**Kick-off: reception robot with touchscreen**

Hotels, clinics and office lobbies ask our resellers for something that greets visitors when the desk is empty. We will build a reception robot with a touchscreen. It has no arms. It drives up to a visitor, turns its head, recognises the face, talks, listens and shows menus.

We expect 100 a year at a middle price: cost counts, but visitors see it from close up. We are a small robot builder with no budget for steel moulds and no laminating room.

**Size**
- Stands and turns on the spot within a 500 mm circle; at most 1.4 m tall and 45 kg.
- Our menus are laid out for a 13.3 inch portrait touch monitor (VESA 75). Its middle belongs 650 to 850 mm above the floor, the camera 1.1 to 1.35 m.
- The head turns at least 25 degrees each way.

**Driving**
- At least 0.7 m/s on the level, 1:12 ramps, and square door sills of 12.7 mm.
- It must not drive off a stair.
- A latching stop button within standing reach halts it from full speed within 0.35 m, ramps included. It then stays put, also with a flat battery. Staff must still be able to push it away without power.

**Power**
- 24 V, 42 W on average, 8 hours on a charge.

**Visitors**
- They lean on the shoulder with 200 N, 150 mm from the middle, press the screen with 50 N and push the head backward with 100 N. Nothing may break, and it should not tip.

**Surroundings and service**
- Indoors, dry, 10 to 40 °C.
- Fuse, battery plugs and computer plugs must be reachable without taking the body off.

The designer's answer:

## What the brief asks of the base

A tall, light robot on a small circle is easy to push over, so stance comes first. My weight estimate is 35 kg. Adding up the pieces gives nearer 390 N (40 kg), which I use for driving loads.

- Screen press: 50 N × 0.733 m = 37 N m backward, and 44 N m at the top of the picture.
- Head push: 100 N × 1.136 m = 114 N m. Even at the brief's limits, 45 kg × 9.81 × 0.25 m gives only 110 N m. With the head this high, that target cannot be met, so for now I treat the push as a strength load.
- 1:12 ramp: 390 N / 12 = 33 N.

## Choices weighed

| Question | Taken | Alternative | Why it loses |
|---|---|---|---|
| Base | Two driven wheels on the middle line, five castors at the rim | Three driven omni wheels at 230 mm radius | Tipping lever is 115 mm: 441 N × 0.115 = 51 N m, or 45 N at the head; a third gearmotor and brake |
| | | Driven pair behind, one castor ahead | Turns about its axle; with that 115 mm behind the middle, a body of 250 mm radius sweeps 365 mm, and it tips backward over that axle as easily as the omni base |
| Sills | 50 mm castors with sliding ramps | Plain castors that roll up 12.7 mm | They need about 127 mm wheels, which lift the heavy plate far above its present 70 mm |
| Shell | Vacuum-formed halves | Folded sheet | Cannot make the round head or the curved waist |
| Neck | Hollow spindle, motor beside it | Motor straight under the head | Blocks the way for the head's leads and loses the 5:1 gearing |

## Keeping the wheels on the floor

Seven rigid wheels never all touch. At the foot of a 1:12 ramp the drive wheels would hang 142/12 × 204/346 = 7 mm clear. Each gearmotor therefore rides on a bent steel carriage, on two 12 mm guide posts, with 12 mm of droop and 14 mm of bump.

Two springs per wheel, each pressed 51 mm at 0.35 N/mm, give 36 N. With about 39 N of own weight, a wheel bears 75 N. The pair grips with 150 × 0.7 = 105 N.

These springs are too soft to resist a sideways lean: 0.7 N/mm × 14 mm adds only 10 N before the bump stop. A 3 mm spring leaf clamped across both carriages lets them rise together but resists one rising alone.

## Drive, brakes and sills

Each gearmotor gives 0.191 N m × 30 × 0.8 = 4.6 N m. Two wheels of 75 mm radius push with 123 N, so grip is the limit. At 100 rpm the speed is 0.785 m/s. The base board holds it to 0.72 m/s and, when its tilt sensor finds a downhill ramp, to 0.5 m/s, so that the brakes can stop it short of a stair.

Spring-applied brakes of 0.1 N m hold 2 × 0.1 × 30 / 0.075 = 80 N against the ramp's 33 N. They close whenever power or enable goes. A hand lever on each, reached through the lower hatch, frees the robot for pushing.

The front castors bear about 140 N. A 50 mm wheel meeting a 12.7 mm edge would need 1.77 × 140 = 248 N. Acetal shoes beside each wheel slide up the edge on an 18 degree slope. At a friction of 0.2 to 0.3 that takes about 80 to 97 N. The wheel rolls over the last 4 mm.

## A heavy plate, a light tower

The base plate is 15 mm steel, 420 mm across. It weighs about 10 kg and lies 70 mm above the floor. It seats the guide posts and has thread depth for the castors. The motor cut-outs leave only a 28 mm spine, so a bent underbase ties its halves together.

Guide posts and four standoffs carry the first deck above it. Two more decks stand on two tiers of four slotted posts. Wheel drivers and battery sit lowest, converters and base board next, the computer higher.

## Shells that never come out the same size

Forming holds about 0.5%, so no formed edge fits into another. Body halves and chest panel lie 1.5 mm apart on printed ribs and rails, and sealant fills the gaps.

Four lugs fix the body to the plate, with 2 mm of float. At the top, a printed yoke slides on the neck housing with 0.2 mm a side, because the shell outgrows the frame by about 2.2 mm over 30 K. The shoulder is dished 4.3 mm clear of the turning head for the same reason.

## A neck that takes a shove

The 100 N push loads the upper bearing with 100 × 172.5 / 35 = 493 N. The spindle, 24 mm outside and 16 mm inside, sees 13.4 N m, or 12 MPa. A 6805 bearing has a static rating of about 2.6 kN, and 6061-T6 yields at about 240 MPa.

A NEMA 17 stepper through 20 and 100 teeth gives 0.9 N m. Swinging a 1.5 kg head up to 60 degrees a second in 0.1 s takes about 0.015 kg m² × 10.5 = 0.16 N m. A pin in a curved slot stops the head at about 34 degrees, just past its 30 degree range.

## Pieces, materials and processes

| Pieces | Material | Process and what it asks |
|---|---|---|
| Body, chest panel, shoulder, hatches, head | ABS, 4 mm (head 3 mm) | Vacuum formed on cheap moulds: draft, routed edges, paint |
| Visor; camera window | Acrylic | Drape formed and routed; laser cut |
| Ribs, rails, lugs, yoke, face mask, holders, sonar bezels, speaker baffle | PETG | Printed, mostly on a flat face |
| Ear caps | ABS | Printed, painted |
| Base plate, underbase, carriages, drive deck, screen clamps | Mild steel S235 | Laser cut, bent where needed; guide post seats reamed |
| Middle and top deck | Aluminium 5052-H32 | Laser cut, tapped; neck motor's seat reamed |
| Frame posts | Aluminium 6063-T6 | Sawn profile, tapped ends |
| Neck parts, standoffs, port rings | Aluminium 6061-T6 | Turned; large gear hobbed |
| Pinion; wheel hubs | Brass C360; steel 11SMnPb30 | Turned; pinion hobbed, hubs broached |
| Guide posts | Hardened shaft steel | Turned ends |
| Anti-roll leaf; castor shoes | Spring steel; acetal | Laser cut |
| Suspension springs | Spring steel | Coiled |
| Screen gasket, battery pad | Foam | Laser cut |
| Suspension stops | NBR | Cut from tube |
| Base and face boards | FR4 | Etched, populated |

Gearmotors, wheels, castors, bearings, battery, computer, monitor, cameras and sensors are bought.

## Leads, assembly and service

Leads rise through rubber grommets in the decks, or past the lowest deck's edge. Camera and face leads pass through the 16 mm spindle bore with slack for the turn.

The base is built first, then drives, decks and neck. The body is bonded on the bench, lowered over the tower and screwed from below. The head goes on next. Leads are plugged in through two rear hatches of 200 × 260 mm.

## Check against the brief

| Target | Verdict |
|---|---|
| 500 mm circle; 1.4 m | Met as drawn: about 458 mm with the castor wheels swung outward, 2 × (184 + 20 + 25); 1,259 mm. The wider stance that the head push needs misses the circle |
| 45 kg | Met on estimate as drawn, 35 to 40 kg, which leaves 5 kg for the wider base. The castors need arms, as a 15 mm plate reaching out to them would weigh far more than that; weigh the first one |
| Screen and camera heights | Met: 733 and 1,214 mm |
| Head turn 25 degrees | Met: 30 |
| 0.7 m/s; ramps | Met: 0.72 m/s, as held for stairs, though the motors reach 0.785 m/s; 33 N needed, 98 N of grip at the ramp's foot, where the wheels hang 7 mm lower |
| 12.7 mm sills | To be tested: up to 97 N needed of 105 N, which falls to 98 N as the front rises; at a friction of 0.5 there are only 75 N. The drive wheels themselves need a friction of tan 33.8° = 0.67 to climb the edge from rest, so at 0.5 it takes a run-up, or larger wheels on stronger springs. The 18 Ah pack adds only 1 N, behind the wheels. Stronger wheel springs must carry what the wider base adds, or the front castors will need more than the grip |
| 8 hours | Met: the 18 Ah pack gives 24 × 18 / 42 = 10.3 h, or 8 h after a 22% loss, when it needs replacing; 15 Ah would give 24 × 15 / 42 = 8.6 h and miss the target once age or cold takes 7% of it. The 35 cells of 3.6 Ah take 130 × 93 × 65 mm of the 150 × 96 × 72 mm case |
| Stop in 0.35 m | To be tested: at the top of a ramp, before it has slowed down, 45 kg × 0.72² / (2 × 43 N) = 0.27 m, which leaves the brakes 0.11 s to close |
| Holds without power | Met: 80 N against 33 N |
| Pushed by hand | To be tested with both levers pulled. They lie behind the lower hatch's four screws, so staff need a key at hand, or the levers a pull outside the body |
| Stop button in reach | Met: 880 mm high, on the back |
| Stairs | To be tested: the floor sensors give 195 mm of warning. At the motors' full speed down a ramp it would need 45 kg × 0.785² / (2 × 43 N) = 0.32 m, so the base board holds it to 0.72 m/s on the level and, by its tilt sensor, to 0.5 m/s downhill. On the brakes alone it then needs 45 kg × 0.72² / (2 × 80 N) = 0.15 m and 45 kg × 0.5² / (2 × 43 N) = 0.13 m. With 16 and 11 mm run before a sensor answers, that leaves the brakes 0.04 and 0.10 s to close. Missed where a stair follows close below the top of a ramp: before it has slowed down it needs 0.27 m, and how to slow it ahead of the ramp has to be worked out |
| 200 N on the shoulder | Stays standing: 150 mm out, the load lies inside the drive wheels at 175 mm, though the robot may lean on to one; shell strength to be tested |
| 50 N on the screen | To be tested. The castors resist 240 N × 0.20 m = 48 N m, but 39 N m if the rear one points forward or the weight is only 35 kg. The 44 N m from the top of the picture then lifts the front castors, so this too needs the wider stance: at 35 kg, 193 N × 0.33 m = 64 N m |
| 100 N on the head | Missed for tipping: it goes over at about 55 N. Neck strong enough; shells to be tested. At 35 kg the castors must touch the floor more than 114 N m / 343 N = 0.33 m out, even swung inward, on arms through the body's hem, with the floor sensors moved out and the drive wheels' droop and bump increased to suit; that takes a circle of over 2 × (330 + 20 + 20 + 25) = 790 mm, which the buyer has to grant. The model below doesn't have this wider stance, and it and the stairs hold up the release |
| 10 to 40 °C | To be tested: about 2 mm stays open under the head, but there is no fan, and the heat inside at 40 °C has to be measured |
| Access to plugs and fuse | Met through the hatches for main fuse and battery plugs, 166 to 248 mm high in an opening that the hatch rails leave clear from 125 to 345 mm, and for the computer's plugs, 633 mm high in one clear from 600 to 820 mm; the neck driver's own fuse and the two in the terminal block sit deeper, to be tested |
| Recognises, talks, listens, shows menus | To be tested: camera, microphones, speakers and screen are drawn, but it isn't shown that the 2 GB computer keeps up; it may need more memory |
| Price | Not costed: bought parts, moulds and hand work have to be priced for 100 a year before release |

A sideways push of about 48 N at the shoulder also tips it over. The wider stance must cover the sides too and still pass the doorways whose sills it crosses; the push it then bears has to be worked out.

Two more weak spots stay open. With no rear sensor, it may drive forward only and turn on the spot: the base board must refuse reverse, or the back needs floor sensors too. Taking out a drive carriage means taking off head, body and decks, and the buyer has to say whether that will do for service.

design.py (build123d, millimetres) builds the pieces and their assembly, and ends with product, the parts list, where each made piece names the folder of its shop programs. Its other words: bodies: what moves as one, the first standing still; joins: how the copies of a body hold; joints: a tree, each at 0 in the pose drawn; stops: copies that meet at the end of a range; couples: gears, screws, belts and cables; rolls: how it runs on the floor; springs: their two ends; cables: drawn only; order: each copy with the way it comes from, and how far; show: about six seconds of the product at work; along: threaded on before the wire is fixed; in_place: wound, tied or threaded where it sits; yearly: how many are made in a year; spec: the ratings, loads, sizes and flows of such a product; drives: what moves each axis; tolerances: datums, sizes and fits that matter, by piece. Part 1 of 3:

FILE: design.py
"""Reception robot with a touchscreen: two driven wheels, five castors and a turning head."""
import functools
import math

from build123d import *


# ---------------------------------------------------------------- skin
HEM, TOP = 50, 998
WALL = 4
BOND = 0.15  # glue line behind the formed walls
SEAM = 0.16  # where one trimmed rim lies on another
GAP, VISOR_GAP = 1.5, 1  # between formed edges that lie side by side on a lap: it takes their 0.5%, and is filled with coloured sealant
PAST = 10  # each half's section is centred this far past the parting, for draft
# height, half width, half depth, fullness of the section
TRUNK = [(10, 220, 220, 2.0), (130, 220, 218, 2.0), (240, 214, 205, 2.05), (340, 206, 186, 2.15), (440, 199, 167, 2.3), (540, 195, 153, 2.35),
         (660, 194, 146, 2.3), (780, 195, 140, 2.3), (900, 197, 131, 2.3), (TOP, 197, 122, 2.3), (1050, 196, 116, 2.3)]
SCREEN_Y, SCREEN_Z, SCREEN_LEAN = -115, 733, 5.5  # middle of the flat that carries the screen
LEDGE_Z, LEDGE_SLOPE = 543, 8
BROW_Z, BROW_SLOPE = 926, 17
LIP_R, LIP_END, LIP_REACH = 7, 66, 50  # ledge and brow: radius of the edge, angle at which it meets the skin, length drawn
PANEL_EDGE = [(114, 547), (143, 915), (131, TOP + 1)]  # half width, height
PANEL_CORNER = 3.5  # left by the router
GLASS_W, GLASS_H, GLASS_T = 220, 352, 2.5
LIT_W, LIT_H = 169, 300  # the window in the glass's black border
MONITOR_W, MONITOR_H, MONITOR_D = 198, 330, 28
GASKET_T, GASKET_SQUEEZED = 1.5, 1
VESA = 75  # VESA 75, M4
PORT_Z, PORT_PITCH = 960, 32
PORT_XS = [k * PORT_PITCH for k in (-2, -1, 1, 2)]
MIC_RING = (12, 8, 5.5)  # flange, hole in the panel, bore
EYE_RING = (18, 15, 12.1)
RING_T = 1
SONAR_Z, SONAR_SPREAD, CAN_D, CAN_PITCH, CAN_HOLE = 110, 47, 16, 20.5, 19
SONAR_BEARINGS = (-SONAR_SPREAD, 0, SONAR_SPREAD)
SHOULDER_H, SHOULDER_RISES = 8, [(60, 130, 10), (106, 156, 11)]  # height round the neck; from, to and height of each rise toward the corners
SHOULDER_ROUND = 0.11  # share of the way from rim to neck in which the edge rounds over
DISH_R, DISH_DEPTH = 78, 3  # 4.3 under the turning head: the shell outgrows the frame by 2.2 in 30 K
HEAD_R, HEAD_Z, HEAD_WALL = 123, 1136, 3
NECK_R, NECK_Z, NECK_H = 52, 1007.5, 8.5
NECK_SCREW_Z, NECK_SCREW_FRONT = 1012, 16
NECK_SCREW_BACK = 55
NECK_SCREW_ANGLES = (-NECK_SCREW_FRONT, 180 + NECK_SCREW_FRONT, NECK_SCREW_BACK, 180 - NECK_SCREW_BACK)
VISOR_W, VISOR_H, VISOR_R = 163, 111, 28
POD_Z, POD_Y, POD_W, POD_H, POD_L = 78, -106.5, 80, 30, 66
POD_FLARE, POD_EDGE, POD_BLEND = (26, 17), 4.5, 1.8
WINDOW_W, WINDOW_H, WINDOW_T, WINDOW_BOW = 66, 20, 2, 3
WINDOW_CORNER = 3.2  # left by the router
LENS_X, LENS_D, LAMP_X, LAMP_PITCH, LAMP_D = 11, 14, 24, 4.5, 3
LENS_HOLE = LENS_D + 1
EAR_D, EAR_DROOP, EAR_RIM, EAR_CROWN = 84, 3.3, 0, 5  # rim and crown stand so far beyond the ball
DOT_PITCH, EYE_X, EYE_Z, SMILE_Z, SMILE_RISE = 4.8, 33.6, 36, -32, 2.7
DOTS = [(x + k * DOT_PITCH, z + (abs(k) - 0.5) * rise) for x, z, rise in ((-EYE_X, EYE_Z, -DOT_PITCH), (EYE_X, EYE_Z, -DOT_PITCH), (0, SMILE_Z, SMILE_RISE))
        for k in (n - 3.5 for n in range(8))]

# ---------------------------------------------------------------- back of the body
HATCH_W, HATCH_H, HATCH_R, HATCH_GAP = 200, 260, 20, 1
HATCH_Z, UPPER_HATCH_Z = 235, 710  # to battery, fuse and base board; to computer, screen clamps and plugs
HATCH_SCREW_X, HATCH_SCREW_IN, HATCH_HOLE, RAIL_W, RAIL_H, RAIL_T = 75, 11, 5, 230, 32, 9
GRIP_L, GRIP_DEPTH, GRIP_R = 30, 10, 5  # a notch for a fingertip in each side of a hatch
VENT_L, VENT_W, VENT_PITCH = 60, 7, 16
HATCH_VENTS = [(x, HATCH_Z + k * VENT_PITCH) for x in (-42, 42) for k in range(-2, 3)]
STOP_Z, STOP_HOLE = 880, 22.5  # 22 mm panel button
BACK_VENTS = [(x, STOP_Z + k * VENT_PITCH) for x in (-72, 72) for k in (-1, 0, 1)]
SPEAKER_X, SPEAKER_Z, SPEAKER_W, SPEAKER_HOLES, BAFFLE_BACK, GRILLE_D = 42, 700, 66, 53, 22, 4
GRILLE = [(x + r * math.cos(2 * math.pi * k / n), SPEAKER_Z + r * math.sin(2 * math.pi * k / n))
          for x in (-SPEAKER_X, SPEAKER_X) for r, n in ((0, 1), (10, 6), (20, 12)) for k in range(n)]
SOCKET_BEARING, SOCKET_Z, SOCKET_HOLE = -38, 125, 8.2
SWITCH_BEARING, SWITCH_Z, SWITCH_HOLE = 42, 306, 19.5  # 19 mm panel switch
RIB_W, RIB_TO = 36, 990  # the straps behind the side seams, from hem to yoke: 17 of lap under each half
RIB_BACK = [(210, HEM), (189, 364), (180, 678), (178, RIB_TO)]  # their flat backs: half width and height at each end of the three lengths
LUG_R, LUG_ANGLE, LUG_W, LUG_H, LUG_LEG_R = 194, 30, 22, 36, 209
LUG_FLOAT, LUG_WASHER = 2, (15, 1.2)  # the body finds its place on the neck housing before it is screwed down
LUG_HOLE = 5 + 2 * LUG_FLOAT
LUG_INSERT_D, LUG_INSERT_L, LUG_FLANGE_D, LUG_FLANGE_T = 6.4, 10, 12, 1  # the insert's flange spans that hole, so the screw clamps metal on metal
LUG_ANGLES = (LUG_ANGLE, 180 - LUG_ANGLE, 180 + LUG_ANGLE, -LUG_ANGLE)
CHEST_RAIL_LAP, CHEST_RAIL_BACK = 12, 24  # under the chest panel and under the body; depth behind the screen's flat
CHEST_RAIL_FROM, CHEST_RAIL_BOND = 690, 0.28  # the foot rail backs what lies below; the glue line allows for the sheet's rounding at ledge and brow
CHEST_RAIL_RIDGE_Y = -94  # above the brow their sharp inner ridge is cut off flat
MIC_BACK, MIC_SCREW_X = 19, 48
CLAMP_L, CLAMP_W, CLAMP_T, JACK_X, JACK_L = 226, 20, 4, 105, 35

# ---------------------------------------------------------------- base and drives
SHEET = 2  # light steel parts
PLATE_D, PLATE_Z, PLATE_T = 420, 70, 15  # it carries the castors at its rim, seats the guide posts and keeps the centre of mass low
PLATE_WINDOWS, PLATE_WINDOW_Y, PLATE_WINDOW_L = [(-70, 32), (0, 52), (70, 32)], 126, 58  # x and width; they offset the battery's weight
PLATE_CHAMFER = 0.4  # on both faces, round the rim, the windows and the straps' slots
PLATE_TOP = PLATE_Z + PLATE_T
WHEEL_D, WHEEL_W, TRACK, RIM_D = 150, 36, 350, 126
AXLE_Z = WHEEL_D / 2
SPINE_X, MOTOR_CUT_Y, WHEEL_CUT_X, WHEEL_CUT_Y = 14, 47, 150, 82
CASTOR_D, CASTOR_TRAIL, CASTOR_HOLES = 50, 20, 38
FORK_W, CROWN_D, CROWN_Z, CASTOR_SLEEVE_D, CASTOR_BOLT_HOLE = 25, 38, -13, 8, 5.2
CASTOR_AXLE = (CASTOR_TRAIL, CASTOR_D / 2 - PLATE_Z)
# Stance. Of 390 N, with their centre 290 above the floor, the wheels take 150 N and the castors 240 N. Backward the castors stay down up to 48 N m
# (39 if they were pushed round), against 37 N m from 50 N on the screen; forward up to 35 N m, against 29 N m from the hardest stop; sideways
# up to 31 N m, and then it leans on to the outer wheel. It tips under about 55 N at the head backward and 48 N at the shoulder sideways.
CASTOR_R, CASTOR_BEARINGS = 184, (-28, -131, 28, 131, 180)  # at the plate's rim: a pair in front, a wider pair behind, one at the back
# Thresholds. A castor slides up a square edge of 12.7 on two acetal shoes and rolls over the last 4. The front pair bears 140 N and takes
# 80 to 97 N to climb, at a friction of 0.2 to 0.3; the tyres give 105 N at 0.7.
SHOE_T, SHOE_SLOPE, SHOE_HEEL, SHOE_TOE, SHOE_BOSS_R, SHOE_HORN = 5, 18, 4, 15, 9, 4  # heel and toe: above the floor
SHOE_WAIST = HEM - 6  # above this its back is upright, and swings clear inside the hem
CASTOR_WASHER = (10, 5.3, 1)  # ISO 7089 M5
DROP_BEARINGS, DROP_R, DROP_TILT = (-50, 0, 50), 195, 15  # floor sensors: outer edge of their holders, dip of the beams, whose whole width passes under the hem
DROP_HOLDER, DROP_LAND, DROP_SCREW_X, DROP_SCREW_IN, DROP_NOTCH = (46, 26, 30), 10, 9, 17, 15
DROP_BODY, DROP_HOLES, DROP_EAR_T, DROP_PLUG = (29.5, 13, 13.5), 37, 1.5, (0, 12.5, 5.5)  # Sharp GP2Y0A41
PAN_X, PAN_Y, PAN_FLANGE_Y, PAN_Z, PAN_HOLE = 142, 52, 78, 31, 7
GEARHEAD_X, GEARHEAD_W, GEARHEAD_L, GEARHEAD_PCD, GEARHEAD_OFFSET, GEARHEAD_PILOT = 141, 80, 46, 94, 15, 34  # 80 mm gearhead flange
MOTOR_L, ENCODER_L, SHAFT_D, HUB_X = 42, 19, 12, GEARHEAD_X + 6
BRAKE_D, BRAKE_L, MOTOR_PLUG = 50, 15, (14, 24, 10)  # spring-applied brake between motor and encoder; the motor's angled plug
LEVER_L, LEVER_W, LEVER_T, LEVER_RING_D, LEVER_LEAN = 90, 10, 2, 56, 35  # the brake's hand release, set to lean toward the lower hatch
KEY_W, KEY_L, KEY_Z, KEYWAY_TO = 4, 20, 14, 7.8  # DIN 6885 key
HUB_D, HUB_FLANGE_D, HUB_SPIGOT_D, HUB_NECK, HUB_SEAT, HUB_L, HUB_PCD, WEB_T = 28, 58, 24, 17, 25, 29, 44, 6
CARRIAGE_T, CARRIAGE_TOP, CARRIAGE_IN, CARRIAGE_Y, CARRIAGE_FOOT_Y, CARRIAGE_BOTTOM = 4, 78, 44, 92, 43, -28  # from the axle
GUIDE_X, GUIDE_Y, GUIDE_D, GUIDE_L, GUIDE_TAP = 115, 66, 12, 133, 16
GUIDE_SEAT, GUIDE_SEAT_MOUTH, GUIDE_SPIGOT_L, GUIDE_WASHER = 9, 9.6, 3, (12, 1.6)  # reamed H7 in base plate and drive deck, on one jig
GUIDE_SPIGOT_D = GUIDE_SEAT - 0.03
BUSH_D, BUSH_L, BUSH_FLANGE_T, BUSH_HOLES = 21, 57, 6, 32  # LMH12LUU
BUSH_HOLE, HUB_BORE = BUSH_D + 0.4, SHAFT_D + 0.02
DROOP, BUMP = 12, 14  # the foot of a 1:12 ramp takes 7 of the droop; a 12.7 threshold takes 8 of it, then 12.7 of the bump
# The anti-roll leaf is clamped on both carriages. They rise and sink together freely, and against each other at 4.5 N/mm: one wheel still
# drives while the other stands on a 12.7 threshold, and a lean of 2.6 degrees puts both wheels' load on the outer one.
LEAF_L, LEAF_W, LEAF_T, LEAF_HOLE, LEAF_PITCH = 270, 50, 3, 6, (20, 28)
LEAF_SLIT, LEAF_SLIT_END, LEAF_SLIT_MOUTH = 5, 70, 92  # width; round end and mouth, either side of the middle
STOP_D, STOP_BORE = 18, 12.4
SPRING_D, SPRING_WIRE, SPRING_FREE, SPRING_COILS = 24, 1.5, 110, 13  # 0.35 N/mm, 18 N as fitted: 75 N on each wheel, 67 N at full droop
STANDOFF_X, STANDOFF_Y, STANDOFF_D = 100, 114, 16
BATTERY_SIZE, BATTERY_Y, PAD_T = (150, 96, 72), 130, 3
STRAP_X, STRAP_W, STRAP_T = 40, 20, 1.5
EARTH, TERMINAL_L, TERMINAL_T, TERMINAL_H = (-68, -84), 9, 1, 9  # the frame's own earth screw
TOOTHED_T = 1  # lock washers as tightened
SPRING_Z = AXLE_Z + CARRIAGE_TOP + BUSH_FLANGE_T
DRIVE_DECK_Z = PLATE_TOP + GUIDE_L
SPRING_L = DRIVE_DECK_Z - SPRING_Z
REBOUND_L = SPRING_Z - BUSH_L - DROOP - PLATE_TOP
BUMP_L = SPRING_L - BUMP

# ---------------------------------------------------------------- frame and electrics
DECK_T = 4
POST_W, POST_R, POST_CORE, POST_TAP, POST_L = 20, 1.5, 5, 16, 365  # 20 x 20 aluminium profile with 6 mm slots
POST_SLOT = [(3, 10), (3, 8.2), (5.5, 8.2), (5.5, 6.9), (2.8, 4.2)]  # half of one slot, from its mouth to its floor
MIDDLE_DECK_Z = DRIVE_DECK_Z + DECK_T + POST_L
TOP_DECK_Z = MIDDLE_DECK_Z + DECK_T + POST_L
DRIVE_DECK_TOP, MIDDLE_DECK_TOP, TOP_DECK_TOP = (z + DECK_T for z in (DRIVE_DECK_Z, MIDDLE_DECK_Z, TOP_DECK_Z))
DRIVE_DECK, MIDDLE_DECK, TOP_DECK = (290, -125, 125, 40), (290, -75, 95, 30), (190, -55, 80, 10)  # width, front, back, corner
LOWER_POSTS = [(x, y) for x in (-128, 128) for y in (-45, 45)]
UPPER_POSTS = [(x, y) for x in (-75, 75) for y in (-40, 60)]
GROMMET_HOLE, GROMMET_BORE = 25, 20
DRIVE_GROMMETS, MIDDLE_GROMMETS, TOP_GROMMET = [(-72, 0), (72, 0)], [(-106, 71), (106, 71)], (40, 58)
BOARD_SIZE, BOARD_Y, BOARD_HOLES, BOARD_LIFT, PCB_T = (120, 84), 74, (110, 74), 8, 1.6
# sockets of the base board: place on the board, series. Only sockets of one pin-out share series and pin count, so no lead fits where it would do harm.
BOARD_SOCKETS = {"supply": (-38, 35, "XH"), "stop": (-12, 35, "Micro-Fit"), "relay": (12, 35, "PH"), "computer": (36, 35, "PH"), "neck": (-50, 16, "PH"),
                 "home": (-50, 0, "XH"), "sonar 1": (-50, -16, "XH"), "face": (50, 16, "XH"), "sonar 3": (50, -16, "XH"), "right encoder": (-38, -35, "ZH"),
                 "right driver": (-19, -35, "PH"), "sonar 2": (0, -35, "XH"), "left driver": (19, -35, "PH"), "left encoder": (38, -35, "ZH"),
                 "drop 1": (-28, -23, "XH"), "drop 2": (9, -23, "XH"), "drop 3": (28, -23, "XH"), "rail": (51, 0, "VH")}
BOARD_SOCKET_H = {"XH": 7, "PH": 6, "ZH": 4.5, "VH": 11, "Micro-Fit": 10}  # JST XH, PH, ZH and VH, Molex Micro-Fit 3.0
# bought units with two mounting ears: width, length, height, places of the sockets on top
UNITS = {"wheel driver": (52, 80, 25, {"supply": (-18, 20), "motor": (18, 20), "signal": (0, 0), "brake": (0, 32)}),
         "converter": (50, 64, 22, {"in": (-16, 22), "out": (-16, -22)}),
         "terminal block": (24, 90, 18, {"plus": (0, 38), "minus": (0, 24), "5 V": (0, 6), "12 V": (0, -10), "frame": (0, -23), "relay": (0, -36)}),
         "relay": (34, 34, 28, {"in": (0, -11), "right": (-11, -11), "left": (11, -11), "neck": (-11, 11), "coil": (11, 11)}),
         "fuse holder": (20, 34, 20, {"in": (0, 11), "out": (0, -11)}),
         "computer": (120, 84, 36, {"supply": (48, 12), "serial": (48, -4), "amplifier": (48, -18), "video": (16, -30), "touch": (0, -30), "monitor": (-16, -30),
                                    "microphones": (34, -30), "presence": (-40, -30), "camera": (-46, 24), "battery": (-46, -4)}),
         "amplifier": (40, 60, 18, {"in": (4, -20), "left": (10, 20), "right": (-10, 8)}),
         "neck driver": (44, 64, 21, {"supply": (-10, 22), "signal": (12, 12), "motor": (0, -18)})}
TAB_OUT, TAB_T, SOCKET_H = 7, 2, 6  # mounting ears and sockets of those units

# ---------------------------------------------------------------- neck and head inside
BEARING_BORE, BEARING_D, BEARING_W = 25, 37, 7  # 6805: each inner ring is pressed on its own seat up to the collar; the outer rings slide in H7
SEAT_D, SEAT_BAND = BEARING_BORE + 0.01, [-0.007, 0.007]  # as near to k6 as the lathe holds
WAVE_WASHER, WAVE_GAP = (36.5, 30, 0.4), 1  # outside, bore, strip; 2.5 high when free, it preloads both bearings with about 60 N
HOUSING_D, HOUSING_L, HOUSING_FLANGE_D, HOUSING_FLANGE_T, HOUSING_PCD, HOUSING_LIP, LIP_D = 46, 46, 64, 6, 55, 3, 31
HOUSING_BORE, DECK_BORE = BEARING_D + 0.02, 33.5
DOWEL_D, DOWEL_TIGHT, DOWEL_SLIP = 4, 3.97, 4.02  # two dowels on the line of the gears' centres fix the housing on the top deck
DOWEL_SLOT_L = 5  # the dowel next to the motor sits in a hole, the other in a slot that takes the scatter of their distance
YOKE_Z, YOKE_T, YOKE_W, YOKE_NEST_X, YOKE_NEST_H = RIB_TO + BOND, 7.8, 20, 130, 8  # the ring in the body's mouth; beyond that x it rises into the shoulder's corners
YOKE_GAP = 2  # round its rim and over its ends: it takes the mouth's 0.5%, and is filled with polyurethane sealant
YOKE_BORE, YOKE_HUB_D, YOKE_SPIGOT_D, YOKE_LEAD = HOUSING_D + 0.4, 58, 52, 2.5  # its hub slides on the housing and steadies the top of the body
NECK_HOLE = YOKE_SPIGOT_D + 0.4
SPINDLE_Z, SPINDLE_L, SPINDLE_BORE, COLLAR_D, FLAT_AT, FLAT_W = 932, 99, 16, 28.5, 11, 10
SHANK_D, SEAT_LEAD, SPACER_L = 24, 1, 6  # both ends are relieved, so that a bearing drops as far as its seat's lead-in
SPINDLE_FIT, SPACER_BORE = SHANK_D + 0.03, SHANK_D + 0.2
COLLAR_Z, COLLAR_L = TOP_DECK_TOP + BEARING_W, HOUSING_L - HOUSING_LIP - WAVE_GAP - 2 * BEARING_W
BEARING_ZS = (TOP_DECK_TOP, COLLAR_Z + COLLAR_L)
BEARING_TOP = BEARING_ZS[1] + BEARING_W
NECK_HUB_Z = BEARING_TOP + SPACER_L
NECK_HUB_D, NECK_HUB_T, NECK_BOSS_D, NECK_HUB_L, NECK_TAP = 2 * (NECK_R - HEAD_WALL - BOND), 10, 42, 22, 8
MODULE, GEAR_TEETH, PINION_TEETH, BACKLASH = 1, 100, 20, 0.1  # greased; the housing's dowels and the motor's seat hold the centres to 0.06
GEAR_Z, GEAR_HUB_D, GEAR_HUB_L, GEAR_W = 933, 42, 12, 8
PINION_Z, PINION_HUB_D, PINION_HUB_L, PINION_W = 936, 16, 8, 10
GEAR_SPACER_L = TOP_DECK_TOP - GEAR_Z - GEAR_HUB_L - GEAR_W
NECK_MOTOR_X = MODULE * (GEAR_TEETH + PINION_TEETH) / 2
STEPPER_W, STEPPER_L, STEPPER_HOLES, STEPPER_PILOT, STEPPER_SHAFT = 42, 34, 31, 22, 5  # NEMA 17
STEPPER_TURN, STEPPER_PLUG_Z, KEY_HOLE = 45, 22, 7  # so turned, one screw lies over the gear, which has a hole for its key
PINION_BORE, STEPPER_SEAT = STEPPER_SHAFT + 0.02, STEPPER_PILOT + 0.02
YAW, YAW_STOP, HOME_R, MAGNET_SEAT, MAGNET_H = 30, 33, 43, 6.1, 3
STOP_PIN_D, STOP_PIN_SEAT, SET_SCREW = 5, 4.97, 6  # they bear a hand that twists the head against its stop
MASK_Y, MASK_T, MASK_H, MASK_LAP, MASK_WINDOW = -67, 3, 28, 9.5, (124, 96, 20)
MASK_NOSE = MASK_Y - POD_Y - WINDOW_T
FACE_BOARD_SIZE, FACE_HOLES, FACE_SOCKET = (112, 132), (100, 122), (0, -54)
CAMERA_W, CAMERA_H, CAMERA_SCREW_X = 54, 15, 32.5
HEAD_LUG_ANGLES, HEAD_LUG_BACK, HEAD_LUG = (-EAR_DROOP, 180 + EAR_DROOP, 90), (3.5, 3.5, 6), (24, 40, 13)  # under the ears and the crown
SINK_D = 6.72  # ISO 10642 M3
PILOT = 2.3  # for 2.9 mm tapping screws

UP = (Align.CENTER, Align.CENTER, Align.MIN)
DOWN = (Align.CENTER, Align.CENTER, Align.MAX)
FLIP = Rot(180, 0, 0)
BACK = Rot(0, 0, 180)
ALONG_X = Rot(0, 90, 0)
FACING_FRONT = Rot(90, 0, 0)
FACING_BACK = Rot(-90, 0, 0)
SCREEN = Plane(origin=(0, SCREEN_Y, SCREEN_Z), x_dir=(1, 0, 0), z_dir=(0, -math.cos(math.radians(SCREEN_LEAN)), math.sin(math.radians(SCREEN_LEAN))))


def grid(w, h, x=0, y=0):
    return [(x + i * w / 2, y + j * h / 2) for i in (-1, 1) for j in (-1, 1)]


def polar(r, angle):
    return r * math.cos(math.radians(angle)), r * math.sin(math.radians(angle))


def on_circle(d):
    return [polar(d / 2, angle) for angle in (45, 135, 225, 315)]


def turned(profile):
    """A solid of revolution about Z from (diameter, height) corners."""
    with BuildPart() as part:
        with BuildSketch(Plane.XZ):
            with BuildLine():
                Polyline([(d / 2, z) for d, z in profile], close=True)
            make_face()
        revolve(axis=Axis.Z)
    return part.part


def sleeve(d, bore, length, edge=0.0):
    with BuildPart() as part:
        with BuildSketch():
            Circle(d / 2)
            Circle(bore / 2, mode=Mode.SUBTRACT)
        extrude(amount=length)
        if edge:
            chamfer(part.edges().filter_by(GeomType.CIRCLE), edge)
    return part.part


# ================================================================ body shells
def half_section(z, a, b, n):
    points = []
    for k in range(17):
        c, s = polar(1, 180 * k / 16)
        r = (abs(c) ** n + abs(s) ** n) ** (-1 / n)
        points.append(Vector(a * r * c, PAST - (b + PAST) * r * s, z))
    step = math.pi * (b + PAST) / 16
    curve = Edge.make_spline(points, [Vector(0, -step, 0), Vector(0, step, 0)], parameters=list(range(17)), scale=False)
    return Wire([curve, Edge.make_line(points[-1], points[0])])


@functools.cache
def trunk(inset=0.0):
    """One half of the column, facing -Y, so far inside the outer skin."""
    return Solid.make_loft([half_section(z, a - inset, b - inset, n) for z, a, b, n in TRUNK])


@functools.cache
def on_skin(z, x=0.0, bearing=0.0, inset=0.0):
    """The tangent plane where a level ray from (x, 0, z) leaves that half; its Z points outward."""
    skin = trunk(inset).faces().sort_by(SortBy.AREA)[-1]
    way = Vector(*polar(1, bearing - 90), 0)
    point, normal = max(skin.find_intersection_points(Axis((x, 0, z), way)), key=lambda hit: hit[0].dot(way))
    normal = normal if normal.dot(way) > 0 else -normal
    return Plane(origin=point, x_dir=Vector(0, 0, 1).cross(normal), z_dir=normal)


def flat_y(z, inset=0.0):
    return SCREEN_Y + (z - SCREEN_Z) * math.tan(math.radians(SCREEN_LEAN)) + inset / math.cos(math.radians(SCREEN_LEAN))


def lip(z, slope, way, inset):
    """What stands beyond a step in the front skin: a sloping face that rounds into the skin above it (way 1) or below it (way -1)."""
    a, depth, n = on_skin(z, bearing=89.9).origin.X, -on_skin(z).origin.Y, min(TRUNK, key=lambda section: abs(section[0] - z))[3]
    along, up = Vector(*polar(1, slope)), Vector(*polar(1, slope + 90))
    centre = up * LIP_R - along * LIP_R * (1 + up.X) / along.X
    edge = [centre + Vector(*polar(LIP_R - inset, turn - 90)) for turn in (slope, (slope + LIP_END) / 2, LIP_END)]
    runs = [[edge[0] - along * LIP_REACH, edge[0]], edge + [edge[-1] + Vector(*polar(run, LIP_END)) for run in (2, 5, 10, 16)]]
    return [Solid.make_loft([half_section(z + way * p.Y, a + p.X, depth + p.X, n) for p in run]) for run in runs]


@functools.cache
def chest(inset=0.0):
    """The front half with the flat for the screen, the ledge under it and the brow over it."""
    foot, top = LEDGE_Z - 14, BROW_Z + 14
    with BuildPart() as scoop:
        with BuildSketch(Plane.YZ):
            Polygon((flat_y(foot, inset), foot), (flat_y(top, inset), top), (flat_y(foot) - LIP_REACH, top), (flat_y(foot) - LIP_REACH, foot), align=None)
        extrude(amount=PANEL_EDGE[1][0] + 20, both=True)
        for solid in lip(BROW_Z, BROW_SLOPE, 1, inset) + lip(LEDGE_Z, LEDGE_SLOPE, -1, inset):
            add(solid, mode=Mode.SUBTRACT)
    with BuildPart() as part:
        add(trunk(inset))
        add(scoop.part, mode=Mode.SUBTRACT)
    return part.part


def panel_outline(grow=0.0):
    """The chest panel seen from the front, open at the top."""
    foot, wide, top = PANEL_EDGE
    with BuildSketch() as sketch:
        with BuildLine() as side:
            slant = Line(foot, wide)
            TangentArc(wide, top, tangent=slant % 1)
            Polyline(top, (top[0], TOP + 20), (0, TOP + 20))
            Line((0, foot[1]), foot)
            mirror(side.line, Plane.YZ)
        make_face()
        if grow >= 0:
            fillet([v for v in sketch.vertices() if v.Y < foot[1] + 1 and abs(v.X) > 1], PANEL_CORNER)
        if grow:
            offset(amount=grow)
    return sketch.sketch


def monitor_opening():
    with BuildSketch() as sketch:
        with Locations((0, SCREEN_Z)):
            RectangleRounded(MONITOR_W + 0.8, MONITOR_H + 0.2, 4)
    return sketch.sketch


def hatch_outline(z, grow=0.0):
    with BuildSketch() as sketch:
        with Locations((0, z)):
            RectangleRounded(HATCH_W + 2 * grow, HATCH_H + 2 * grow, HATCH_R + grow)
    return sketch.sketch


def hatch_plan(z):
    with BuildSketch() as sketch:
        add(hatch_outline(z))
        with Locations((-HATCH_W / 2, z), (HATCH_W / 2, z)):
            RectangleRounded(2 * GRIP_DEPTH, GRIP_L, GRIP_R, mode=Mode.SUBTRACT)
        fillet([v for v in sketch.vertices() if abs(v.X) > HATCH_W / 2 - 1 and abs(v.Y - z) < GRIP_L], 2)
    return sketch.sketch


@functools.cache
def shell(front):
    with BuildPart() as part:
        add(chest() if front else trunk())
        add(chest(WALL) if front else trunk(WALL), mode=Mode.SUBTRACT)
        with Locations((0, -GAP / 2, HEM)):
            Box(600, 300, TOP - HEM, align=(Align.CENTER, Align.MAX, Align.MIN), mode=Mode.INTERSECT)
    return part.part


def sonar_places():
    return [on_skin(SONAR_Z, bearing=bearing) for bearing in SONAR_BEARINGS]


def can_places():
    return [place.location * Pos(x, 0, 0) for place in sonar_places() for x in (-CAN_PITCH / 2, CAN_PITCH / 2)]


def port_holes():
    return [(on_skin(PORT_Z, x).location, MIC_RING[1]) for x in PORT_XS] + [(on_skin(PORT_Z).location, EYE_RING[1])]


def back_holes():
    return [(on_skin(STOP_Z).location, STOP_HOLE), (on_skin(SOCKET_Z, bearing=SOCKET_BEARING).location, SOCKET_HOLE),
            (on_skin(SWITCH_Z, bearing=SWITCH_BEARING).location, SWITCH_HOLE)]


def hatch_screw_places(z, levels=(-1, 1)):
    return [on_skin(z + k * (HATCH_H / 2 - HATCH_SCREW_IN), x).location for k in levels for x in (-HATCH_SCREW_X, HATCH_SCREW_X)]


def make_body_front():
    with BuildPart() as part:
        add(shell(True))
        with BuildSketch(Plane.XZ):
            add(panel_outline(GAP))
        extrude(amount=300, mode=Mode.SUBTRACT)
        with Locations(*can_places()):
            Cylinder(CAN_HOLE / 2, 20, mode=Mode.SUBTRACT)
    return part.part


def make_body_back():
    with BuildPart() as part:
        add(shell(False))
        with BuildSketch(Plane.XZ):
            for z in (HATCH_Z, UPPER_HATCH_Z):
                add(hatch_outline(z, HATCH_GAP))
            with Locations(*BACK_VENTS):
                SlotOverall(VENT_L, VENT_W)
        extrude(amount=300, mode=Mode.SUBTRACT)
        for place, d in back_holes():
            with Locations(place):
                Cylinder(d / 2, 20, mode=Mode.SUBTRACT)
    return part.part


def make_chest_panel():
    with BuildPart() as part:
        add(shell(True))
        with BuildSketch(Plane.XZ):
            add(panel_outline())
            add(monitor_opening(), mode=Mode.SUBTRACT)
        extrude(amount=300, mode=Mode.INTERSECT)
        for place, d in port_holes():
            with Locations(place):
                Cylinder(d / 2, 16, mode=Mode.SUBTRACT)
    return part.part


def make_hatch():
    with BuildPart() as part:
        add(shell(False))
        with BuildSketch(Plane.XZ):
            add(hatch_plan(HATCH_Z))
            with Locations(*HATCH_VENTS):
                SlotOverall(VENT_L, VENT_W, mode=Mode.SUBTRACT)
        extrude(amount=300, mode=Mode.INTERSECT)
        with Locations(*hatch_screw_places(HATCH_Z)):
            Cylinder(HATCH_HOLE / 2, 16, mode=Mode.SUBTRACT)
    return part.part


def make_upper_hatch():
    with BuildPart() as part:
        add(shell(False))
        with BuildSketch(Plane.XZ):
            add(hatch_plan(UPPER_HATCH_Z))
            holes(GRILLE, GRILLE_D)
        extrude(amount=300, mode=Mode.INTERSECT)
        with Locations(*hatch_screw_places(UPPER_HATCH_Z)):
            Cylinder(HATCH_HOLE / 2, 16, mode=Mode.SUBTRACT)
    return part.part


def ease(value, start, end):
    """Runs smoothly from 0 at start to 1 at end."""
    t = min(max((value - start) / (end - start), 0), 1)
    return t * t * (3 - 2 * t)


def shoulder_point(rim, angle, share):
    """A point of the shoulder's outer face, that share of the way from a point of the rim to the neck."""
    neck = Vector(*polar(NECK_R, angle), TOP)
    p = rim + (neck - rim) * share
    height = SHOULDER_H + sum(rise * ease(abs(p.X), start, end) for start, end, rise in SHOULDER_RISES)
    height -= DISH_DEPTH * ease(math.hypot(p.X, p.Y), DISH_R, NECK_R)
    return p + Vector(0, 0, height * (1 - math.exp(-share / SHOULDER_ROUND)) / (1 - math.exp(-1 / SHOULDER_ROUND)))


@functools.cache
def shoulder(inset=0.0):
    """The shoulder top as a solid: rings from the body's rim to the neck."""
    count, (_, a, b, _) = 40, TRUNK[-2]
    angles = [360 * (k + 0.5) / count for k in range(count)]
    rims = []
    for angle in angles:
        c, s = polar(1, angle)
        p = on_skin(TOP, bearing=round(math.degrees(math.atan2(a * abs(c), b * abs(s))), 3)).origin
        rims.append(Vector(math.copysign(p.X, c), math.copysign(p.Y, s), TOP))
    rings = []
    for share in (0, 0.04, 0.1, 0.17, 0.25, 0.34, 0.44, 0.54, 0.64, 0.74, 0.83, 0.92, 1):
        ring = [shoulder_point(rim, angle, share) for rim, angle in zip(rims, angles)]
        inward = [shoulder_point(rim, angle, share + 0.01) - p for rim, angle, p in zip(rims, angles, ring)]
        normals = [(ring[(k + 1) % count] - ring[k - 1]).cross(inward[k]).normalized() if share < 1 else Vector(0, 0, 1) for k in range(count)]
        rings.append([p - n * inset for p, n in zip(ring, normals)])
    if inset:
        rings.insert(0, [Vector(p.X + q.X, p.Y + q.Y, TOP - 8) for p in rings[0] for q in [Vector(p.X, p.Y).normalized() * 3]])
    return Solid.make_loft([Wire([Edge.make_spline(ring, periodic=True, parameters=list(range(count + 1)))]) for ring in rings])


def make_shoulder_top():
    with BuildPart() as part:
        add(shoulder())
        add(shoulder(WALL), mode=Mode.SUBTRACT)
        with Locations((0, 0, TOP)):
            Cylinder(NECK_HOLE / 2, 40, mode=Mode.SUBTRACT)
    return part.part


def mouth(inset):
    """The body's section at its rim, so far inside the outer skin."""
    _, a, b, n = TRUNK[-2]
    with BuildSketch() as sketch:
        add(Face(half_section(0, a - inset, b - inset, n)))
        split(bisect_by=Plane.XZ, keep=Keep.TOP)
        mirror(about=Plane.XZ)
    return sketch.sketch


def make_shoulder_yoke():
    """It lies on the ends of seam ribs and chest rails. The shoulder top is bedded on its ends and centres it by its spigot, and its hub slides on the neck housing."""
    seat = TOP + SHOULDER_H - DISH_DEPTH - WALL
    with BuildPart() as nest:
        with BuildSketch(Plane.XY.offset(YOKE_Z + YOKE_T)):
            add(mouth(WALL + 4 * YOKE_GAP))
            add(mouth(WALL + YOKE_W - 1), mode=Mode.SUBTRACT)
            Rectangle(2 * YOKE_NEST_X, 300, mode=Mode.SUBTRACT)
        extrude(amount=YOKE_NEST_H)
        add(Pos(0, 0, -YOKE_GAP) * shoulder(WALL), mode=Mode.INTERSECT)
    with BuildPart() as part:
        with BuildSketch(Plane.XY.offset(YOKE_Z)):
            Rectangle(500, 300)
            add(mouth(WALL + YOKE_W), mode=Mode.SUBTRACT)
            for angle in (45, 135):
                Rectangle(400, YOKE_W, rotation=angle)
            add(mouth(WALL + YOKE_GAP), mode=Mode.INTERSECT)
        extrude(amount=YOKE_T)
        add(nest.part)
        add(turned([(0, YOKE_Z), (YOKE_HUB_D, YOKE_Z), (YOKE_HUB_D, seat), (YOKE_SPIGOT_D, seat), (YOKE_SPIGOT_D, seat + WALL - 1), (YOKE_SPIGOT_D - 2, seat + WALL), (0, seat + WALL)]))
        add(turned([(0, YOKE_Z), (YOKE_BORE + 2 * YOKE_LEAD, YOKE_Z), (YOKE_BORE, YOKE_Z + YOKE_LEAD), (YOKE_BORE, seat + WALL), (0, seat + WALL)]), mode=Mode.SUBTRACT)
    return part.part


def rib_back(n):
    """The flat back of a seam rib, counted from the hem; its Z points outward."""
    (x0, z0), (x1, z1) = RIB_BACK[n:n + 2]
    return Plane(origin=(x0, 0, z0), x_dir=(x1 - x0, 0, z1 - z0), z_dir=(z1 - z0, 0, x0 - x1))


def seam_rib(n):
    """Its face follows the inside of both halves."""
    (_, foot), (_, top) = RIB_BACK[n:n + 2]
    with BuildPart() as strap:
        with Locations((0, 0, top)):
            Box(300, RIB_W / 2, top - foot - GAP, align=(Align.MIN, Align.MAX, Align.MAX))
        split(bisect_by=rib_back(n))
        add(trunk(WALL + BOND), mode=Mode.INTERSECT)
        mirror(about=Plane.XZ)
    with BuildPart() as part:
        add(rib_back(n).to_local_coords(strap.part))
    return part.part


def make_lower_seam_rib():
    return seam_rib(0)


def make_seam_rib():
    return seam_rib(1)


def make_upper_seam_rib():
    return seam_rib(2)


def make_body_lug():
    """Its leg ends flush with the hem, which gives its height, and enters a notch in the base plate's rim."""
    leg, foot = LUG_LEG_R - LUG_R, HEM - PLATE_TOP
    wall = min(Vector(p.X, p.Y).length for z in (HEM, PLATE_TOP, PLATE_TOP + LUG_H) for turn in (-4, 0, 4)
               for p in [on_skin(z, bearing=90 - LUG_ANGLE + turn, inset=WALL).origin]) - BOND / 2
    with BuildPart() as part:
        with BuildSketch(Plane.XZ):
            Polygon((-9, 0), (leg, 0), (leg, foot + 8), (leg + 1.5, foot), (24, foot), (24, LUG_H), (11, LUG_H), (-9, 16), align=None)
        extrude(amount=LUG_W / 2, both=True)
        with Locations((-LUG_R, 0, foot)):
            Cylinder(wall, LUG_H - foot, align=UP, mode=Mode.INTERSECT)
        Cylinder(LUG_INSERT_D / 2, 14, align=UP, mode=Mode.SUBTRACT)
        Cylinder(LUG_FLANGE_D / 2 + 0.2, LUG_FLANGE_T, align=UP, mode=Mode.SUBTRACT)
    return part.part


def chest_rail(foot, top, side=0):
    """It backs the seam between chest panel and body from foot to top, on one side or right across; its origin is the middle of the screen's flat."""
    with BuildPart() as band:
        with BuildSketch(Plane.XZ):
            add(panel_outline(GAP + CHEST_RAIL_LAP))
            add(panel_outline(-CHEST_RAIL_LAP), mode=Mode.SUBTRACT)
            with Locations((200 * side, (foot + top) / 2)):
                Rectangle(400, top - foot, mode=Mode.INTERSECT)
        extrude(amount=300)
        split(bisect_by=SCREEN.offset(-CHEST_RAIL_BACK))
        add(chest(WALL + CHEST_RAIL_BOND), mode=Mode.INTERSECT)
        with Locations((0, CHEST_RAIL_RIDGE_Y, BROW_Z)):
            Box(400, 50, TOP - BROW_Z, align=(Align.CENTER, Align.MAX, Align.MIN), mode=Mode.SUBTRACT)
    with BuildPart() as part:
        add(SCREEN.to_local_coords(band.part))
    return part.part


def make_chest_foot_rail():
    return chest_rail(HEM, CHEST_RAIL_FROM - GAP)


def make_left_chest_rail():
    return chest_rail(CHEST_RAIL_FROM, RIB_TO, 1)


def make_right_chest_rail():
    return chest_rail(CHEST_RAIL_FROM, RIB_TO, -1)


def hatch_rail(z, level):
    with BuildPart() as part:
        add(trunk(WALL + BOND))
        add(trunk(WALL + BOND + RAIL_T), mode=Mode.SUBTRACT)
        with Locations((0, 0, z + level * (HATCH_H / 2 - 4))):
            Box(RAIL_W, 300, RAIL_H, align=(Align.CENTER, Align.MAX, Align.CENTER), mode=Mode.INTERSECT)
        with Locations(*hatch_screw_places(z, [level])):
            Cylinder(2.5, 40, mode=Mode.SUBTRACT)
    return part.part


def make_hatch_sill():
    return hatch_rail(HATCH_Z, -1)


def make_hatch_lintel():
    return hatch_rail(HATCH_Z, 1)


def make_upper_hatch_sill():
    return hatch_rail(UPPER_HATCH_Z, -1)


def make_upper_hatch_lintel():
    return hatch_rail(UPPER_HATCH_Z, 1)


def make_speaker_baffle():
    place = on_skin(SPEAKER_Z)
    with BuildPart() as part:
        with BuildSketch(Plane.XY.offset(-BAFFLE_BACK)):
            RectangleRounded(2 * SPEAKER_X + SPEAKER_W + 4, SPEAKER_W + 4, 8)
            with Locations((-SPEAKER_X, 0), (SPEAKER_X, 0)):
                Circle(28, mode=Mode.SUBTRACT)
        extrude(amount=BAFFLE_BACK)
        add(place.location.inverse() * trunk(WALL + BOND), mode=Mode.INTERSECT)
        with BuildSketch(Plane.XY.offset(-BAFFLE_BACK)):
            with Locations(*[p for x in (-SPEAKER_X, SPEAKER_X) for p in grid(SPEAKER_HOLES, SPEAKER_HOLES, x)]):
                Circle(PILOT / 2)
        extrude(amount=8.5, mode=Mode.SUBTRACT)
    return part.part


def make_microphone_holder():
    place = on_skin(PORT_Z)
    with BuildPart() as part:
        with BuildSketch(Plane.XY.offset(-MIC_BACK)):
            RectangleRounded(2 * PORT_XS[-1] + 20, 22, 4)
            with Locations(*[(x, 0) for x in PORT_XS]):
                Circle(3.5, mode=Mode.SUBTRACT)
            Circle(6.3, mode=Mode.SUBTRACT)
        extrude(amount=MIC_BACK)
        add(place.location.inverse() * trunk(WALL + BOND), mode=Mode.INTERSECT)
        with Locations((-MIC_SCREW_X, 0, -MIC_BACK), (MIC_SCREW_X, 0, -MIC_BACK)):
            Cylinder(PILOT / 2, 9, align=UP, mode=Mode.SUBTRACT)
    return part.part


def ring_profile(sizes):
    flange, hole, bore = sizes
    shank = hole - 0.1
    return [(bore, RING_T), (flange - 1, RING_T), (flange, RING_T - 0.5), (flange, 0), (shank, 0), (shank, -3.2), (shank - 0.6, -3.5), (bore, -3.5)]


def make_microphone_ring():
    return turned(ring_profile(MIC_RING))


def make_sensor_ring():
    return turned(ring_profile(EYE_RING))


def make_sonar_bezel():
    cans = [(-CAN_PITCH / 2, 0), (CAN_PITCH / 2, 0)]
    with BuildPart() as part:
        with BuildSketch():
            with Locations(*cans):
                Circle(CAN_D / 2 + 2)
            Rectangle(CAN_PITCH, 17)
        extrude(amount=2.7)
        with Locations(*cans):
            Cylinder(CAN_HOLE / 2 - 0.2, WALL + 2, align=DOWN)
            Cylinder(CAN_D / 2 + BOND, 30, mode=Mode.SUBTRACT)
    return part.part


def make_screen_gasket():
    with BuildPart() as part:
        with BuildSketch():
            RectangleRounded(GLASS_W - 3, GLASS_H - 3, 2)
            RectangleRounded(MONITOR_W + 3, MONITOR_H + 3, 4, mode=Mode.SUBTRACT)
        extrude(amount=GASKET_T)
    return part.part


def make_screen_clamp():
    """A bar across the monitor's back; a jack screw in each end bears on the chest panel and sets the gasket's squeeze."""
    with BuildPart() as part:
        with BuildSketch():
            RectangleRounded(CLAMP_L, CLAMP_W, 4)
            holes([(-VESA / 2, 0), (VESA / 2, 0)], 4.5)
            holes([(-JACK_X, 0), (JACK_X, 0)], 4)  # M4
        extrude(amount=CLAMP_T)
    return part.part


# ================================================================ head, about its centre
def head_body(inset):
    """The ball with the cone that leads it into the neck."""
    r, neck, foot, knee = HEAD_R - inset, NECK_R - inset, NECK_Z - HEAD_Z - 8 * inset, NECK_Z + NECK_H - HEAD_Z + inset * 0.4
    touch = math.degrees(math.atan2(knee, neck) + math.acos(r / math.hypot(neck, knee)))
    touch = max(touch, -45)
    with BuildPart() as part:
        with BuildSketch(Plane.YZ):
            with BuildLine():
                Polyline((0, r), (0, foot), (neck, foot), (neck, knee), polar(r, touch))
                ThreePointArc(polar(r, touch), (r, 0), (0, r))
            make_face()
        revolve(axis=Axis.Z)
    return part.part


def ball(r):
    """A sphere whose poles and seam lie clear of the face."""
    with BuildPart() as part:
        Sphere(r, rotation=(0, 0, 90))
    return part.part


def visor_outline(grow=0.0):
    with BuildSketch() as sketch:
        RectangleRounded(VISOR_W + 2 * grow, VISOR_H + 2 * grow, max(VISOR_R + grow, 4))
    return sketch.sketch


def window_outline(grow=0.0):
    x, y = WINDOW_W / 2 + grow, WINDOW_H / 2 + grow
    with BuildSketch() as sketch:
        with BuildLine():
            for k in (-1, 1):
                Line((WINDOW_BOW - x, k * y), (x - WINDOW_BOW, k * y))
                ThreePointArc((k * (x - WINDOW_BOW), -y), (k * x, 0), (k * (x - WINDOW_BOW), y))
        make_face()
        fillet(sketch.vertices(), WINDOW_CORNER + grow)
    return sketch.sketch

def pod(inset):
    """The camera's housing on the forehead."""
    with BuildPart() as part:
        for back in (inset, POD_L):
            w, h = (size + flare * back / POD_L - 2 * inset for size, flare in zip((POD_W, POD_H), POD_FLARE))
            with BuildSketch(Plane.XZ.offset(-POD_Y - back)):
                with Locations((0, POD_Z)):
                    RectangleRounded(w, h, 7 + 3 * back / POD_L - inset)
        loft()
        fillet(part.faces().sort_by(Axis.Y)[0].edges(), POD_EDGE - inset)
    return part.part


def head_half(front, inset):
    with BuildPart() as part:
        add(head_body(inset))
        split(bisect_by=Plane.XZ, keep=Keep.TOP if front else Keep.BOTTOM)
        if front:
            add(pod(inset))
            if not inset:
                fillet(part.edges(Select.NEW), POD_BLEND)
    return part.part


def neck_screw_places():
    return [Rot(0, 0, angle) * Pos(NECK_R, 0, NECK_SCREW_Z) * ALONG_X for angle in NECK_SCREW_ANGLES]


def neck_holes():
    return [Pos(0, 0, -HEAD_Z) * place for place in neck_screw_places()]


def head_screw_places():
    """On the ball, just behind the parting; Z points outward and Y to the back."""
    return [Rot(0, 90 - angle, 0) * Rot(-back, 0, 0) * Pos(0, 0, HEAD_R) for angle, back in zip(HEAD_LUG_ANGLES, HEAD_LUG_BACK)]


def head_shell(front):
    with BuildPart() as part:
        add(head_half(front, 0))
        add(head_half(front, HEAD_WALL), mode=Mode.SUBTRACT)
        Box(3 * HEAD_R, SEAM, 3 * HEAD_R, mode=Mode.SUBTRACT)
    return part.part


def make_head_front():
    with BuildPart() as part:
        add(head_shell(True))
        with BuildSketch(Plane.XZ.offset(-MASK_Y)):
            add(visor_outline())
            with Locations((0, POD_Z)):
                add(window_outline(BOND))
        extrude(amount=HEAD_R, mode=Mode.SUBTRACT)
        with Locations(*neck_holes()[:2]):
            Hole(3.4 / 2, 5)
    return part.part


def make_head_back():
    places = head_screw_places()
    with BuildPart() as part:
        add(head_shell(False))
        with Locations(*places[:2], *neck_holes()[2:]):
            Hole(3.4 / 2, 5)
        with Locations(places[2]):
            CounterSinkHole(3.4 / 2, SINK_D / 2, 5, 90)
    return part.part


def make_head_lug():
    """Bonded in the front half, it reaches under the back half; its origin is where its screw enters the skin."""
    width, length, depth = HEAD_LUG
    with BuildPart() as part:
        with BuildSketch(Plane.XY.offset(-depth)):
            with Locations((0, 9 - length / 2)):
                RectangleRounded(width, length, 4)
            Circle(2, mode=Mode.SUBTRACT)
        extrude(amount=depth)
        add(Pos(0, 0, -HEAD_R) * FACING_BACK * ball(HEAD_R - HEAD_WALL - BOND), mode=Mode.INTERSECT)
    return part.part


def make_visor():
    with BuildPart() as part:
        with BuildSketch(Plane.XZ):
            add(visor_outline(-VISOR_GAP))
        extrude(amount=HEAD_R + 1)
        add(ball(HEAD_R), mode=Mode.INTERSECT)
        add(ball(HEAD_R - HEAD_WALL), mode=Mode.SUBTRACT)
    return part.part


def make_camera_window():
    with BuildPart() as part:
        with BuildSketch():
            add(window_outline())
            with Locations((-LENS_X, 0), (LENS_X, 0)):
                Circle(LENS_HOLE / 2, mode=Mode.SUBTRACT)
            with GridLocations(2 * LAMP_X, LAMP_PITCH, 2, 3):
                Circle(LAMP_D / 2, mode=Mode.SUBTRACT)
        extrude(amount=WINDOW_T)
    return part.part


def make_ear_cap():
    """Its hollow back lies on the ball, whose surface passes through the origin."""
    r, seat = EAR_D / 2, HEAD_R + 0.1
    foot = math.sqrt(seat ** 2 - (r - 1.2) ** 2) - HEAD_R
    with BuildPart() as part:
        with BuildSketch(Plane.XZ) as section:
            with BuildLine():
                Line((0, EAR_CROWN), (0, seat - HEAD_R))
                TangentArc((0, seat - HEAD_R), (r - 1.2, foot), tangent=(1, 0))
                Polyline((r - 1.2, foot), (r, foot), (r, EAR_RIM))
                TangentArc((0, EAR_CROWN), (r, EAR_RIM), tangent=(1, 0))
            make_face()
            fillet(section.vertices().group_by(Axis.X)[-1].sort_by(Axis.Y)[-1], 4)
        revolve(axis=Axis.Z)
        with Locations((0, 0, EAR_CROWN)):
            CounterSinkHole(3.4 / 2, SINK_D / 2, 2 * EAR_CROWN, 90)
    return part.part


def make_face_mask():
    """A black frame behind the visor: its cheeks are bonded to visor and shell, and its back carries face board and camera.

    Its nose enters the forehead's opening and seats the camera window, so that lenses, window and shell line up."""
    with BuildPart() as part:
        with BuildSketch():
            add(visor_outline(MASK_LAP))
        extrude(amount=MASK_H)
        add(Pos(0, 0, MASK_Y) * FACING_BACK * ball(HEAD_R - HEAD_WALL - BOND), mode=Mode.INTERSECT)
        with BuildSketch():
            with Locations((0, POD_Z - 3)):
                RectangleRounded(2 * CAMERA_SCREW_X + 9, CAMERA_H + 12, 3)
        extrude(amount=12)
        with BuildSketch():
            with Locations((0, POD_Z)):
                add(window_outline())
        extrude(amount=MASK_NOSE)
        chamfer(part.faces().sort_by(Axis.Z)[-1].edges(), 0.3)
        with Locations((0, POD_Z)):
            Box(CAMERA_W + 0.6, CAMERA_H + 0.6, MASK_NOSE, align=UP, mode=Mode.SUBTRACT)
        with BuildSketch(Plane.XY.offset(MASK_T)):
            RectangleRounded(*MASK_WINDOW)
        extrude(amount=MASK_H, mode=Mode.SUBTRACT)
        with Locations(*DOTS):
            Cylinder(2.1, MASK_T, align=UP, mode=Mode.SUBTRACT)
        with Locations(*grid(*FACE_HOLES), (-CAMERA_SCREW_X, POD_Z), (CAMERA_SCREW_X, POD_Z)):
            Cylinder(PILOT / 2, 10, align=UP, mode=Mode.SUBTRACT)
        with Locations(FACE_SOCKET):
            Box(15, 4.5, 2, align=UP, mode=Mode.SUBTRACT)  # room for the socket's pins
    return part.part


def make_face_board():
    with BuildPart() as part:
        with BuildSketch():
            RectangleRounded(*FACE_BOARD_SIZE, 4)
            with Locations(*grid(*FACE_HOLES)):
                Circle(1.6, mode=Mode.SUBTRACT)
            with Locations(*DOTS):
                with GridLocations(0, 2.54, 1, 2):
                    Circle(0.45, mode=Mode.SUBTRACT)
        extrude(amount=PCB_T)
    return part.part


# ================================================================ base, drives and frame
def on_bearing(bearing, r, across=0):
    """A point of the plan, so far out on a bearing from straight ahead and so far beside it."""
    p = (Rot(0, 0, bearing) * Pos(across, -r)).position
    return round(p.X, 3), round(p.Y, 3)


CASTORS = [on_bearing(bearing, CASTOR_R) for bearing in CASTOR_BEARINGS]
CASTOR_SCREWS = [on_bearing(bearing, r, across) for bearing in CASTOR_BEARINGS for r, across in grid(CASTOR_HOLES, CASTOR_HOLES, CASTOR_R)]
DROP_SCREWS = [on_bearing(bearing, DROP_R - DROP_SCREW_IN, k * DROP_SCREW_X) for bearing in DROP_BEARINGS for k in (-1, 1)]
DROP_RUN = (DROP_HOLDER[2] - DROP_LAND) * math.tan(math.radians(DROP_TILT))
DROP_FACE = Pos(0, DROP_RUN / 2, -(DROP_LAND + DROP_HOLDER[2]) / 2) * Rot(90 + DROP_TILT, 0, 0)
GUIDES = [(GUIDE_X, -GUIDE_Y), (GUIDE_X, GUIDE_Y), (-GUIDE_X, GUIDE_Y), (-GUIDE_X, -GUIDE_Y)]
STANDOFFS = grid(2 * STANDOFF_X, 2 * STANDOFF_Y)
LUGS = [polar(LUG_R, angle) for angle in LUG_ANGLES]
BOARD_SCREWS = grid(*BOARD_HOLES, 0, BOARD_Y)
GEARHEAD_SCREWS = [(y, z + GEARHEAD_OFFSET) for y, z in on_circle(GEARHEAD_PCD)]
BUSH_SCREWS = [(GUIDE_X - GEARHEAD_X, y + k * BUSH_HOLES / 2) for y in (-GUIDE_Y, GUIDE_Y) for k in (-1, 1)]
LEAF_SCREWS = [p for k in (1, -1) for p in grid(*LEAF_PITCH, k * GUIDE_X)]
LEAF_TAPS = grid(*LEAF_PITCH, GUIDE_X - GEARHEAD_X)
STEPPER_SCREWS = [(NECK_MOTOR_X + x, y) for k in range(4) for x, y in [polar(STEPPER_HOLES / math.sqrt(2), 45 + STEPPER_TURN + 90 * k)]]
DOWELS = [(k * HOUSING_PCD / 2, 0) for k in (1, -1)]
# where the bought units stand: kind, place
STANDS = {"left driver": ("wheel driver", Pos(30, -130, PLATE_TOP)), "right driver": ("wheel driver", Pos(-30, -130, PLATE_TOP)),
          "12 V": ("converter", Pos(50, -94, DRIVE_DECK_TOP) * Rot(0, 0, 90)), "5 V": ("converter", Pos(-50, -94, DRIVE_DECK_TOP) * Rot(0, 0, 90)),
          "terminals": ("terminal block", Pos(0, -40, DRIVE_DECK_TOP) * Rot(0, 0, 90)), "relay": ("relay", Pos(79, 88, DRIVE_DECK_TOP)),
          "fuse": ("fuse holder", Pos(-79, 88, DRIVE_DECK_TOP)), "neck fuse": ("fuse holder", Pos(104, 0, DRIVE_DECK_TOP)),
          "computer": ("computer", Pos(0, 10, MIDDLE_DECK_TOP)),
          "amplifier": ("amplifier", Pos(108, -4, MIDDLE_DECK_TOP)), "neck driver": ("neck driver", Pos(-108, -4, MIDDLE_DECK_TOP))}


def unit_screws(level):
    """The tapped holes for the units that stand at that height."""
    points = [(place * Pos(0, k * (UNITS[kind][1] / 2 + TAB_OUT))).position for kind, place in STANDS.values() for k in (-1, 1)]
    return [(round(p.X, 3), round(p.Y, 3)) for p in points if abs(p.Z - level) < 1]


def holes(places, d):
    with Locations(*places):
        Circle(d / 2, mode=Mode.SUBTRACT)


def plate_outline():
    with BuildSketch() as plate:
        Circle(PLATE_D / 2)
        for k in (-1, 1):
            for x, y in ((SPINE_X, MOTOR_CUT_Y), (WHEEL_CUT_X, WHEEL_CUT_Y)):
                with Locations((k * (x + 100), 0)):
                    RectangleRounded(200, 2 * y, 6, mode=Mode.SUBTRACT)
        fillet([v for v in plate.vertices() if Vector(v).length > PLATE_D / 2 - 1 or (round(abs(v.X)), round(abs(v.Y))) == (WHEEL_CUT_X, MOTOR_CUT_Y)], 4)
        with Locations(*[Rot(0, 0, bearing) * Pos(0, -DROP_R - DROP_NOTCH) for bearing in DROP_BEARINGS]):
            RectangleRounded(DROP_NOTCH, 2 * DROP_NOTCH + 8, 4, mode=Mode.SUBTRACT)  # for the floor sensors' leads
        with Locations(*[Rot(0, 0, angle) * Pos(LUG_LEG_R - LUG_FLOAT + 10, 0) for angle in LUG_ANGLES]):
            RectangleRounded(20, LUG_W + 2 * LUG_FLOAT, 2, mode=Mode.SUBTRACT)
        with Locations(*grid(2 * STRAP_X, BATTERY_SIZE[1] + PLATE_T - 2, 0, BATTERY_Y)):
            RectangleRounded(STRAP_W + 6, PLATE_T, 3, mode=Mode.SUBTRACT)
        for x, width in PLATE_WINDOWS:
            with Locations((x, PLATE_WINDOW_Y)):
                RectangleRounded(width, PLATE_WINDOW_L, 8, mode=Mode.SUBTRACT)
    return plate.sketch


def make_base_plate():
    with BuildPart() as part:
        extrude(plate_outline(), amount=PLATE_T)
        chamfer(part.edges().filter_by(Plane.XY), PLATE_CHAMFER)
        for places, d in ((STANDOFFS, 6.6), (LUGS, LUG_HOLE), (DROP_SCREWS, 3.4), (CASTOR_SCREWS + unit_screws(PLATE_TOP) + [EARTH], 4)):  # the last are M4
            with Locations(*places):
                Cylinder(d / 2, PLATE_T, align=UP, mode=Mode.SUBTRACT)
        with Locations(*[(x, y, PLATE_T) for x, y in GUIDES]):
            CounterSinkHole(GUIDE_SEAT / 2, GUIDE_SEAT_MOUTH / 2, PLATE_T, 90)
    return part.part


def make_drop_holder():
    """A wedge under the base plate; its origin is the middle of its outer top edge."""
    width, length, high = DROP_HOLDER
    with BuildPart() as part:
        with BuildSketch(Plane.YZ):
            Polygon((0, 0), (0, -DROP_LAND), (DROP_RUN, -high), (length, -high), (length, 0), align=None)
        extrude(amount=width / 2, both=True)
        with Locations(*[(k * DROP_SCREW_X, DROP_SCREW_IN, 0) for k in (-1, 1)], *[DROP_FACE * Pos(k * DROP_HOLES / 2, 0) for k in (-1, 1)]):
            Cylinder(PILOT / 2, 12, align=DOWN, mode=Mode.SUBTRACT)
    return part.part
